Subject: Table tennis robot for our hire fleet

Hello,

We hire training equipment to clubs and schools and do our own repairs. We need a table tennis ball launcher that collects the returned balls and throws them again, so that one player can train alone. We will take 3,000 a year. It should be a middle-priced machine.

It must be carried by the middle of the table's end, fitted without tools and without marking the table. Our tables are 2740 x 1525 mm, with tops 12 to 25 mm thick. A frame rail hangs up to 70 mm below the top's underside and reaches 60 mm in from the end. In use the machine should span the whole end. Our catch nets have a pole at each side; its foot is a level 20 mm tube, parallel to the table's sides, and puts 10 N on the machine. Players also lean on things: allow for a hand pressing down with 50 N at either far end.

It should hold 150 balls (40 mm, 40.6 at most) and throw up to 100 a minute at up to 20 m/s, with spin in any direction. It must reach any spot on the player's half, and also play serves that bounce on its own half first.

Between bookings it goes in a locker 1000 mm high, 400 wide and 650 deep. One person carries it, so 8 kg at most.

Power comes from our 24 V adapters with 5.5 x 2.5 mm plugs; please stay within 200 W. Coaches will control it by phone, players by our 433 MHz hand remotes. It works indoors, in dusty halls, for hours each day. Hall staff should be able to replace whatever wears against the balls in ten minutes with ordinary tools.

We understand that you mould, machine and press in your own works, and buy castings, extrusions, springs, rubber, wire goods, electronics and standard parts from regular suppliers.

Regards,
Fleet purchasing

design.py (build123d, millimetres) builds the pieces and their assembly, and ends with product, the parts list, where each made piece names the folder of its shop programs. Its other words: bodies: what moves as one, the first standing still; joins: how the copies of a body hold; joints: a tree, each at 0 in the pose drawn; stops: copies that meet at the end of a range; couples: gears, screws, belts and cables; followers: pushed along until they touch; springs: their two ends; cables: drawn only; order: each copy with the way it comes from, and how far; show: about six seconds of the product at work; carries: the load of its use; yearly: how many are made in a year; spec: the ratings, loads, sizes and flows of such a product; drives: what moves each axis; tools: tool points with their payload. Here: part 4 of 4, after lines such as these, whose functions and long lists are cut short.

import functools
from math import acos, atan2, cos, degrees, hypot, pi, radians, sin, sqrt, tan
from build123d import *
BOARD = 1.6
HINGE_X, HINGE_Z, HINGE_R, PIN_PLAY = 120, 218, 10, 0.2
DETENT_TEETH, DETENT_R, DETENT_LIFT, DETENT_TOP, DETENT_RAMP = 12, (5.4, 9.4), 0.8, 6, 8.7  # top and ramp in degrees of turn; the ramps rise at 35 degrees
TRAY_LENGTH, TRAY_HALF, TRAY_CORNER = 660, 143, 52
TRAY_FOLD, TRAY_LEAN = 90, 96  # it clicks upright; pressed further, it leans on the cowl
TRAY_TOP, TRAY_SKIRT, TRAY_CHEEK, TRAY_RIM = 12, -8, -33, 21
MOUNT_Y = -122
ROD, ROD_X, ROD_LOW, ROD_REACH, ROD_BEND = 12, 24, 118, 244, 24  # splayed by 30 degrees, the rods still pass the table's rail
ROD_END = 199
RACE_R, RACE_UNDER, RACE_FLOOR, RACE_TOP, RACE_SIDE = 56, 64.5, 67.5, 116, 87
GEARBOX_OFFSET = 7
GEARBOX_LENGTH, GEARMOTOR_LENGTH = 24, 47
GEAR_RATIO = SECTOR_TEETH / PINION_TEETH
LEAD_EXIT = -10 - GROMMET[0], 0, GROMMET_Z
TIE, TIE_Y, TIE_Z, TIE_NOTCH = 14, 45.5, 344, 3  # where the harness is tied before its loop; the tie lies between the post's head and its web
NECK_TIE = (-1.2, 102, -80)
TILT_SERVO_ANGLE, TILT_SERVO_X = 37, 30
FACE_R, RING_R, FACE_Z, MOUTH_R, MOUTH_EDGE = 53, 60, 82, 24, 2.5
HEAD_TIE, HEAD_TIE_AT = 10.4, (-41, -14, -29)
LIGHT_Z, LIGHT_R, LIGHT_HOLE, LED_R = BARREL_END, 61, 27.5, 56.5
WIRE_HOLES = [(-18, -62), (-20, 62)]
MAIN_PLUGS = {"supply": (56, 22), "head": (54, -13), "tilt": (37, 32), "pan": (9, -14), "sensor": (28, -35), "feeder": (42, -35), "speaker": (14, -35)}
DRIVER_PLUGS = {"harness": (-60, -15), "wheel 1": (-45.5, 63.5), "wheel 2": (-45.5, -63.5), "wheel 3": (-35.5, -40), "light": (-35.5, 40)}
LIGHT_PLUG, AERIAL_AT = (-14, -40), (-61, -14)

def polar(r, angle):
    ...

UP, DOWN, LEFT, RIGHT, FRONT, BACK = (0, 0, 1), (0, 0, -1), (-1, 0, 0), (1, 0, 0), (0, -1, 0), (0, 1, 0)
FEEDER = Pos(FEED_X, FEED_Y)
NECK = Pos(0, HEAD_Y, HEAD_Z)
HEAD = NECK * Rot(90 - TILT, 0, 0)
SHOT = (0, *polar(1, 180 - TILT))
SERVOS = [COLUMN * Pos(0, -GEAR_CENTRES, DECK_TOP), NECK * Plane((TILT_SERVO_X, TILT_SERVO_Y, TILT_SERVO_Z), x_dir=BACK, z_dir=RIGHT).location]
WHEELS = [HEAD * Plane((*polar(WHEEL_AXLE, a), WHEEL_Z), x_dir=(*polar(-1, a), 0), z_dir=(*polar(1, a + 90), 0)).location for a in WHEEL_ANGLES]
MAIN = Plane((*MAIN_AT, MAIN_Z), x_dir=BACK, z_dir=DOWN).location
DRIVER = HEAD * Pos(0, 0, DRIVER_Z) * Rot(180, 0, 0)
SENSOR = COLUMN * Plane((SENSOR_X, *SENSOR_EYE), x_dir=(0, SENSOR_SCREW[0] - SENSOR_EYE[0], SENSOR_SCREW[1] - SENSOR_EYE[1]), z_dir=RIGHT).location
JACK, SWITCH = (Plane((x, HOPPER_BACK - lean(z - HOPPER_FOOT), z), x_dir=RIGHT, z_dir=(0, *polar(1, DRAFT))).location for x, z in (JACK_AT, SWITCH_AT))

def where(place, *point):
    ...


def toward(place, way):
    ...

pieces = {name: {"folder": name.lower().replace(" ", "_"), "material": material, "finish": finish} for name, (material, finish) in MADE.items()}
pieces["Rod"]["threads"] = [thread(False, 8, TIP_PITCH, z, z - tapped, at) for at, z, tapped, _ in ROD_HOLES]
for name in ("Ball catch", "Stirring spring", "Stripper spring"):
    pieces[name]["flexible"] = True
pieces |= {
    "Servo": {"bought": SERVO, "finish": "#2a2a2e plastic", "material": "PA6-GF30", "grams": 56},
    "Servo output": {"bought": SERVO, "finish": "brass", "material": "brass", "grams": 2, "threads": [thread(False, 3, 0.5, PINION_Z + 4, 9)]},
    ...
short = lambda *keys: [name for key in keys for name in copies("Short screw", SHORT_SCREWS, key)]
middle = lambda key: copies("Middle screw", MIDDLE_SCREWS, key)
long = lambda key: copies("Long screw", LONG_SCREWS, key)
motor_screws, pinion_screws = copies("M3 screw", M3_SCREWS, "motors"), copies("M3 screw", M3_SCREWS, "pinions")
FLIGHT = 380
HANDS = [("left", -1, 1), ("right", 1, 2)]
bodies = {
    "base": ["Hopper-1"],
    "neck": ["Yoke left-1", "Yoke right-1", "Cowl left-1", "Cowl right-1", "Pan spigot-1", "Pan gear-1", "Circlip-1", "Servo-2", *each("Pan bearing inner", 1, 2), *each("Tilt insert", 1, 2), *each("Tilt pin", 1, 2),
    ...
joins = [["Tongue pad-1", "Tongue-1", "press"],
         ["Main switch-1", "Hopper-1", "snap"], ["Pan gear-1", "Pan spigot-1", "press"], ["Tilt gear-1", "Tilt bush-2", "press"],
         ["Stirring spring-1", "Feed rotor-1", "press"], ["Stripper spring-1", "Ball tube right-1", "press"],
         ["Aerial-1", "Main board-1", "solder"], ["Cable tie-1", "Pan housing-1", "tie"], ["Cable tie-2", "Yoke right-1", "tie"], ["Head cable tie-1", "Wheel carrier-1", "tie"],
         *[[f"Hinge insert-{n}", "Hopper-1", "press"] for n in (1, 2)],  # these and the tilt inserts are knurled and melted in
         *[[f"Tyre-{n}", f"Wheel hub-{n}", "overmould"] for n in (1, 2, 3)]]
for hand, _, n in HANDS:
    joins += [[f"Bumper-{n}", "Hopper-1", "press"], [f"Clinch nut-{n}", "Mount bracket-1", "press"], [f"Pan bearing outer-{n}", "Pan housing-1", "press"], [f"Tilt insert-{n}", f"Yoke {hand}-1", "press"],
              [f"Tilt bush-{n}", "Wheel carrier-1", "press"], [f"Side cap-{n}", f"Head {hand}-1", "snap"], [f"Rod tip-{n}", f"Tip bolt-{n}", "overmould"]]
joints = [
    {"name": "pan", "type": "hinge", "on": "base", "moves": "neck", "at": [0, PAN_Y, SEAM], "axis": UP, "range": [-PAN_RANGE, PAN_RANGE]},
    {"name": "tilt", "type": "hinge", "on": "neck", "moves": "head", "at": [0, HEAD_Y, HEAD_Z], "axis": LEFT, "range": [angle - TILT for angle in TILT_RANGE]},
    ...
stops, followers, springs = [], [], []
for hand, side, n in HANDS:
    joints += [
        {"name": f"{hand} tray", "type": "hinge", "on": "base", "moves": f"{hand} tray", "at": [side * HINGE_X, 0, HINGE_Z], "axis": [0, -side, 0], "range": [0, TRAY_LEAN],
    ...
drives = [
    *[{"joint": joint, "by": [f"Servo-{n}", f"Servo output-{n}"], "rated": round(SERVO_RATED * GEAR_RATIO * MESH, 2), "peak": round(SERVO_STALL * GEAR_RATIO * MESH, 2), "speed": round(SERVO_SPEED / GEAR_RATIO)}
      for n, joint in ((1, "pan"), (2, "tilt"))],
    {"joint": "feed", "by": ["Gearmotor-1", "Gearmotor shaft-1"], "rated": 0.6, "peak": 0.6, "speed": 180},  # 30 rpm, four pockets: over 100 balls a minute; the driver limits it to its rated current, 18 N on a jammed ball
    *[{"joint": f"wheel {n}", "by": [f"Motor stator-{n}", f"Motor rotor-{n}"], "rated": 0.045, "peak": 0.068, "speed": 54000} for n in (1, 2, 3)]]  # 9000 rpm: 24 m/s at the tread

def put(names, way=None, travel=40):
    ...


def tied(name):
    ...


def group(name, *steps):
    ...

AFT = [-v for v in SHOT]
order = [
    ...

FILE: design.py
    group("launcher", put("Wheel carrier-1"), put("Tilt bush-1", RIGHT, 20), put("Tilt bush-2", LEFT, 20), put("Tilt gear-1", RIGHT, 20), put(short("tilt gear"), LEFT, 20), put("Ball catch-1", SHOT, 60),
          *[put(f"@wheel {n}", SHOT, 70) for n in (1, 2, 3)], put(short("catch", "motor brackets"), SHOT, 70), put("@muzzle", SHOT), put(middle("muzzle"), AFT, 80),
          put("Driver board-1", AFT, 50), put(short("driver board"), AFT, 25)),
    group("spigot", put("Pan spigot-1"), put("Pan gear-1", UP, 40)),
    group("neck", put("Yoke left-1"), put("@spigot", RIGHT, 50), put("Yoke right-1", RIGHT, 60), put(short("yoke") + middle("socket"), RIGHT), put("Tilt insert-1", LEFT, 15), put("Tilt insert-2", RIGHT, 15),
          put(["Servo-2", "Servo output-2"], RIGHT), put(short("tilt servo"), RIGHT), put("Pinion-2", RIGHT, 15), put(pinion_screws[1], RIGHT, 15),
          {"put": ["@launcher"], "path": [[0, *polar(-3, TILT_SERVO_ANGLE)], [0, *polar(100, 150)]]}, {"put": ["Tilt pin-1"], "path": [[-20, 0, 0], [20 * v for v in AFT]]}, put("Tilt pin-2", RIGHT, 25), tied("Cable tie-2"), tied("Head cable tie-1"),
          put("Head left-1", LEFT, 110), put("Head right-1", RIGHT, 110), put(short("head shells")[:2], LEFT), put(short("head shells")[2:], RIGHT), put("Side cap-1", LEFT, 20), put("Side cap-2", RIGHT, 20)),
    group("column", put("Pan housing-1"), put(["Pan bearing outer-1", "Pan bearing inner-1"], DOWN, 15), put(["Pan bearing outer-2", "Pan bearing inner-2"], UP, 15),
          put(["Servo-1", "Servo output-1"], UP), put(short("pan servo"), UP), put("Pinion-1", UP, 15), put(pinion_screws[0], UP, 15), put("@neck", UP, 70), put("Circlip-1", DOWN, 15), tied("Cable tie-1"),
          put("Column front-1", FRONT, 100), put("Column rear-1", BACK, 120), put(long("column")[2:], BACK, 120), put("Cowl left-1", LEFT, 110), put("Cowl right-1", RIGHT, 110), put(long("cowl"), RIGHT, 70)),
    put("@column", UP, 230), put(long("column")[:2], BACK, 90),
    group("main board", put("Main board-1"), put("Aerial-1", DOWN, 15)), put("@main board", DOWN, 100), put(short("main board"), DOWN, 100),  # every lead is plugged in now, through the open bottom
    group("bottom", put("Bottom cover-1"), put("Speaker-1", UP), put(short("speaker"), UP)), put("@bottom", DOWN, 30), put(long("cover"), DOWN, 30), put("Ball-1", SHOT, 70)]
for hand, side, n in HANDS:  # a long driver reaches the front pin along the axis, through the tunnel; the nut is run down to the rear pin's shoulder from outside
    order += [put(f"Detent cam-{n}", FRONT, 20), put(f"Tray {hand}-1", UP, 90) | {"aside": {f"Detent cam-{n}": [0, DETENT_LIFT + 0.1, 0]}}, put(f"Hinge pin-{n}", BACK, 35),
              put(f"Rear hinge pin-{n}", FRONT, 45), *[put(f"{piece}-{n}", BACK, 35) for piece in ("Hinge spring", "Hinge washer", "Hinge nut")]]


def run(body, place, *points):
    return [[body, where(place, *point)] for point in points]


def lead(d, colours, body, board, plug, row, pitch, *runs):
    """Cores side by side from a plug's pins, which lie a pitch apart along row, and on through the runs' points."""
    points = run(body, board, (*plug, BOARD), (*plug, BOARD + PLUG_HIGH[pitch])) + [point for part in runs for point in part]
    return cores(d, colours, points, Vector(toward(board, row)), pitch)


def cores(d, colours, points, across, pitch):
    """At each point the cores head from the one before to the one after."""
    cables = [{"d": d, "finish": f"{colour} rubber", "through": []} for colour in colours]
    for k, (body, at) in enumerate(points):
        way = (Vector(points[min(k + 1, len(points) - 1)][1]) - Vector(points[max(k - 1, 0)][1])).normalized()
        across = (across - way * across.dot(way)).normalized()
        for n, cable in enumerate(cables):
            place = Vector(at) + across * (n - (len(cables) - 1) / 2) * (pitch if k == 0 else d + 0.05)
            cable["through"].append([body, [round(v, 2) for v in place], [round(v, 3) for v in way]])
    return cables


PH, XH, VH = 2, 2.5, 3.96  # pitches of the JST plugs, which bear 2, 3 and 10 A
PLUG_HIGH = {PH: 12, XH: 12, VH: 18}
SERVO_CORES, MOTOR_CORES = ("brown", "red", "orange"), ("blue", "yellow", "green")
base = lambda *points: run("base", Pos(), *points)
neck = lambda *points: run("neck", NECK, *points)
head = lambda *points: run("head", HEAD, *points)
single = lambda colour, *runs: cores(2.3, [colour], [point for part in runs for point in part], Vector(1, 1, 1), 0)
supply_pin = lambda way: run("base", MAIN * Pos(*MAIN_PLUGS["supply"]), (way * VH / 2, 0, BOARD + PLUG_HIGH[VH]), (way * VH / 2, 0, BOARD))
main_lead = lambda name, d, colours, pitch, *runs: lead(d, colours, "base", MAIN, MAIN_PLUGS[name], RIGHT, pitch, *runs)
driver_lead = lambda name, colours, row, pitch, *runs: lead(1.3, colours, "head", DRIVER, DRIVER_PLUGS[name], row, pitch, *runs)
motor_end = lambda n, *points: run("head", WHEELS[n - 1], *points, (-14, 0, 25))
through_plate = lambda n, dx, dy: head(*[(WIRE_HOLES[n][0] + dx, WIRE_HOLES[n][1] + dy, z) for z in (3, 19)])

# Rails
#   24 V, 9 A: adapter or 22.4 V battery, both outside and not built -> 10 A power jack -> main switch -> main board (10 A fuse, suppressor diode against spikes and reversed poles), in 1 mm2 wire. The switch cuts every drive.
#   Wheels' 24 V, 6 A either way: behind a blocking diode on the main board.
#   6 V, 3 A, twice: a step-down converter on the main board for each servo.   3.3 V, 2 A: a third one, from 24 V, for controller, radios, sensor and amplifier.   3.3 V, 20 mA: controller on the driver board.
# Loads
#   Feed gearmotor, 24 V, limited to 0.36 A: DRV8870 on the main board, two-core lead. It is reversed as soon as its shunt shows a jam.
#   Pan and tilt servos with their potentiometers, 6 V, 3 A each at stall: PWM outputs of the main board, three-core leads.
#   Three wheel motors, 24 V, 2 A each rated and 3 A at peak: a DRV10983 each on the driver board, three-core leads; sensorless and reversible. A shunt on that board, read both ways, keeps them to 6 A together; above 27 V they coast.
#   Brake chopper on the main board: 4 % above the supply it switches three 10 ohm, 9 W resistors across the wheels' rail, 7.5 A at 25 V, through a 2.5 A slow fuse and a thermal fuse that lies between them.
#   Driver board: four-core harness from the main board (24 V and ground in 0.75 mm2, serial pair), tied on the pan housing, the yoke and the wheel carrier, with a slack loop at each joint and one before its plug. It is marked for the ties, 99 and 126 mm apart.
#   Light ring, 24 V 50 mA: transistor on the driver board.   Ball sensor: input of the main board.   Remote: helical aerial on the main board.
#   Speaker: PAM8302 on the main board; its lead is long enough to lay the bottom cover beside the hopper.
cables = [
    *single("red", run("base", JACK, (2, 0, -13), (2, 0, -24)), base((94, 106, 66)), run("base", SWITCH, (3.5, 0, -26), (3.5, 0, -17))),
    *single("red", run("base", SWITCH, (-3.5, 0, -17), (-3.5, 0, -28)), base((92, 80, 74), (97, 52, 78)), supply_pin(-1)),
    *single("black", run("base", JACK, (-2, 0, -13), (-2, 0, -26)), base((94, 85, 56), (102, 56, 74)), supply_pin(1)),
    *main_lead("feeder", 1.5, ("red", "black"), XH, base((40, 34, 70), (22, 36, 36), (-8, 38, 14.5), (-28, 38, 11.5), (-38, 38, 12.5)), run("base", FEEDER, (-GEARBOX_OFFSET, 0, RACE_UNDER - GEARMOTOR_LENGTH))),
    *main_lead("speaker", 1.2, ("black", "red"), PH, base((46, 0, 75), (70, -15, 40), (82, -55, 18), (50, -95, 14), (5, -90, 17), (-16, -64, 28), (-34, -55, 28))),
    *main_lead("sensor", 1.1, ("red", "white", "black"), PH, base((50, 24, 84), (54, 66, 84), (48, 104, 102)), run("base", SENSOR, (0, 0, 2.5))),
    *main_lead("pan", 1.3, SERVO_CORES, XH, base((63, 8, 76), (54, 70, 62), (44, 132, 58), (25, 166, 72), (-16, 168, 130), (-26, 160, 200), (-26, 160, 240), (-27, 155, 295), (-36, 132, 318), (-32, 96, 328), (-24, 78, 340)),
               run("base", SERVOS[0], LEAD_EXIT)),
    *main_lead("tilt", 1.3, SERVO_CORES, XH, base((109, 32, 70), (80, 85, 42), (52, 134, 50), (30, 172, 72), (5, 168, 130), (5, 166, 200), (5, 166, 240), (4, 166, 295), (4.2, 172.6, 335), (4.2, 172.6, 350), (18, 174, 370)),
               neck((14, 103, -114), (11, 104, -99), (4.8, 102, -87), (4, 102, -80), (5, 101.5, -74), (17, 93, -58), (22, 84, -36), (18, 84, -22), (6, 84, -9), (-7, 83, -5), (-14, 74, 6), (-10, 52, 23), (-8, 32, 29), (-2, 23, 29), (5, 21.5, 29)),
               run("neck", SERVOS[1], LEAD_EXIT)),
    *main_lead("head", 5, ["black"], VH, base((70, 58, 46), (62, 134, 42), (32, 180, 74), (-8, 176, 130), (-16, 165, 200), (-16, 165, 240), (-14, 165, 295), (-6, 172, 324), (-2, 173, TIE_Z), (-5, 174, 360), (-20, 171, 376)),
               neck((-23, 108, -119), (-15, 101, -103), (-7, 101, -90), (-4.9, *NECK_TIE[1:]), (-7, 102, -66), (-13, 96, -50), (-21, 85, -36), (-36, 73, -31), (-45, 58, -32)),
               head((-47, -17, -51), (-43.7, *HEAD_TIE_AT[1:]), (-47, -18, -13), (-57, -27, -6), (-69, -35, -11), (-76, -37, -25), (-74, -30, -39), (-65, -14, -46), (-60, 3, -38), (-60, 13, -23)),
               run("head", DRIVER * Pos(*DRIVER_PLUGS["harness"]), (0, 0, BOARD + PLUG_HIGH[VH] - 4), (0, 0, BOARD))),
    *driver_lead("wheel 1", MOTOR_CORES, LEFT, XH, head((-30, -64, -11)), through_plate(0, 1.5, -1.5), head((-8, -72, 21), (2, -75, 23), (10, -74, 31)), motor_end(1, (-24, -3, 22))),
    *driver_lead("wheel 2", MOTOR_CORES, RIGHT, XH, head((-30, 65, -11)), through_plate(1, 2, 2), head((-15, 66, 33), (0, 69, 39)), motor_end(2, (-17, -1, 40), (-22, 0, 28))),
    *driver_lead("wheel 3", MOTOR_CORES, BACK, XH, head((-27, 50, -11)), through_plate(1, -2, -2), head((-26, 59, 32), (-38, 57, 34), (-54, 51, 24), (-64, 39, 23), (-69, 29, 31)), motor_end(3, (-24, -2, 20))),
    *driver_lead("light", ("black", "red"), BACK, PH, head((-27, -50, -11)), through_plate(0, -2.5, 2), head((-23, -57, 35), (LIGHT_PLUG[0] - 5, LIGHT_PLUG[1] - 3, 53), (*LIGHT_PLUG, LIGHT_Z)))]


def serve(pan, tilt, turn, seconds):
    return {"move": {"pan": pan, "tilt": tilt, "feed": 90 * turn, "wheel 1": 720 * turn, "wheel 2": 1080 * turn, "wheel 3": 1080 * turn}, "seconds": seconds}


BALLS_LOAD, NET_LOAD, HAND_LOAD, ROD_LOAD = 4, 10, 50, 35  # N: on a tray 150 balls, the net's pole in its jaws and a hand that leans there; on each rod's tip the hanging robot
loads = [{"on": f"Rod-{n}", "newtons": ROD_LOAD, "way": DOWN, "at": [side * ROD_X, MOUNT_Y - ROD_REACH, ROD_END]} for _, side, n in HANDS]
loads += [{"on": f"Tray {hand}-1", "newtons": HAND_LOAD, "way": DOWN, "at": [side * (HINGE_X + TRAY_LENGTH - TRAY_RIM / 2), 0, HINGE_Z + TRAY_TOP]} for hand, side, _ in HANDS]

product = {
    "name": "Table tennis ball launcher", "yearly": 3000, "pieces": pieces, "bodies": bodies, "joins": joins, "joints": joints, "stops": stops, "followers": followers, "springs": springs, "drives": drives,
    "couples": [{"follows": f"{joint} pinion", "drive": joint, "ratio": -GEAR_RATIO, "between": [f"Pinion-{n}", f"{joint.title()} gear-1"]} for n, joint in ((1, "pan"), (2, "tilt"))],
    "tools": [{"on": "Muzzle-1", "at": where(HEAD, 0, 0, FACE_Z), "payload_kg": 0.0027}],
    "cables": cables, "order": order,
    "carries": [{"on": [f"Tray {hand}-1"], "newtons": BALLS_LOAD + NET_LOAD} for hand, _, _ in HANDS],
    "show": [{"move": {"left tray": TRAY_FOLD, "right tray": TRAY_FOLD}, "seconds": 0.8}, {"move": {"left tray": 0, "right tray": 0, "left rod": 25, "right rod": 25}, "seconds": 0.9}, {"light": True, "seconds": 0.3},
             serve(-22, 10, 1, 0.8), serve(22, -12, 2, 0.8), serve(0, 22, 3, 0.7), serve(-15, -32, 4, 0.8), serve(0, 0, 5, 0.7), {"move": serve(0, 0, 6, 0)["move"] | {"shot": FLIGHT}, "seconds": 0.6, "steady": True}],
    "spec": {"size": [1560, None, 610], "grams": 7000,
             "volts": 24, "watts": 200, "loads": loads}}
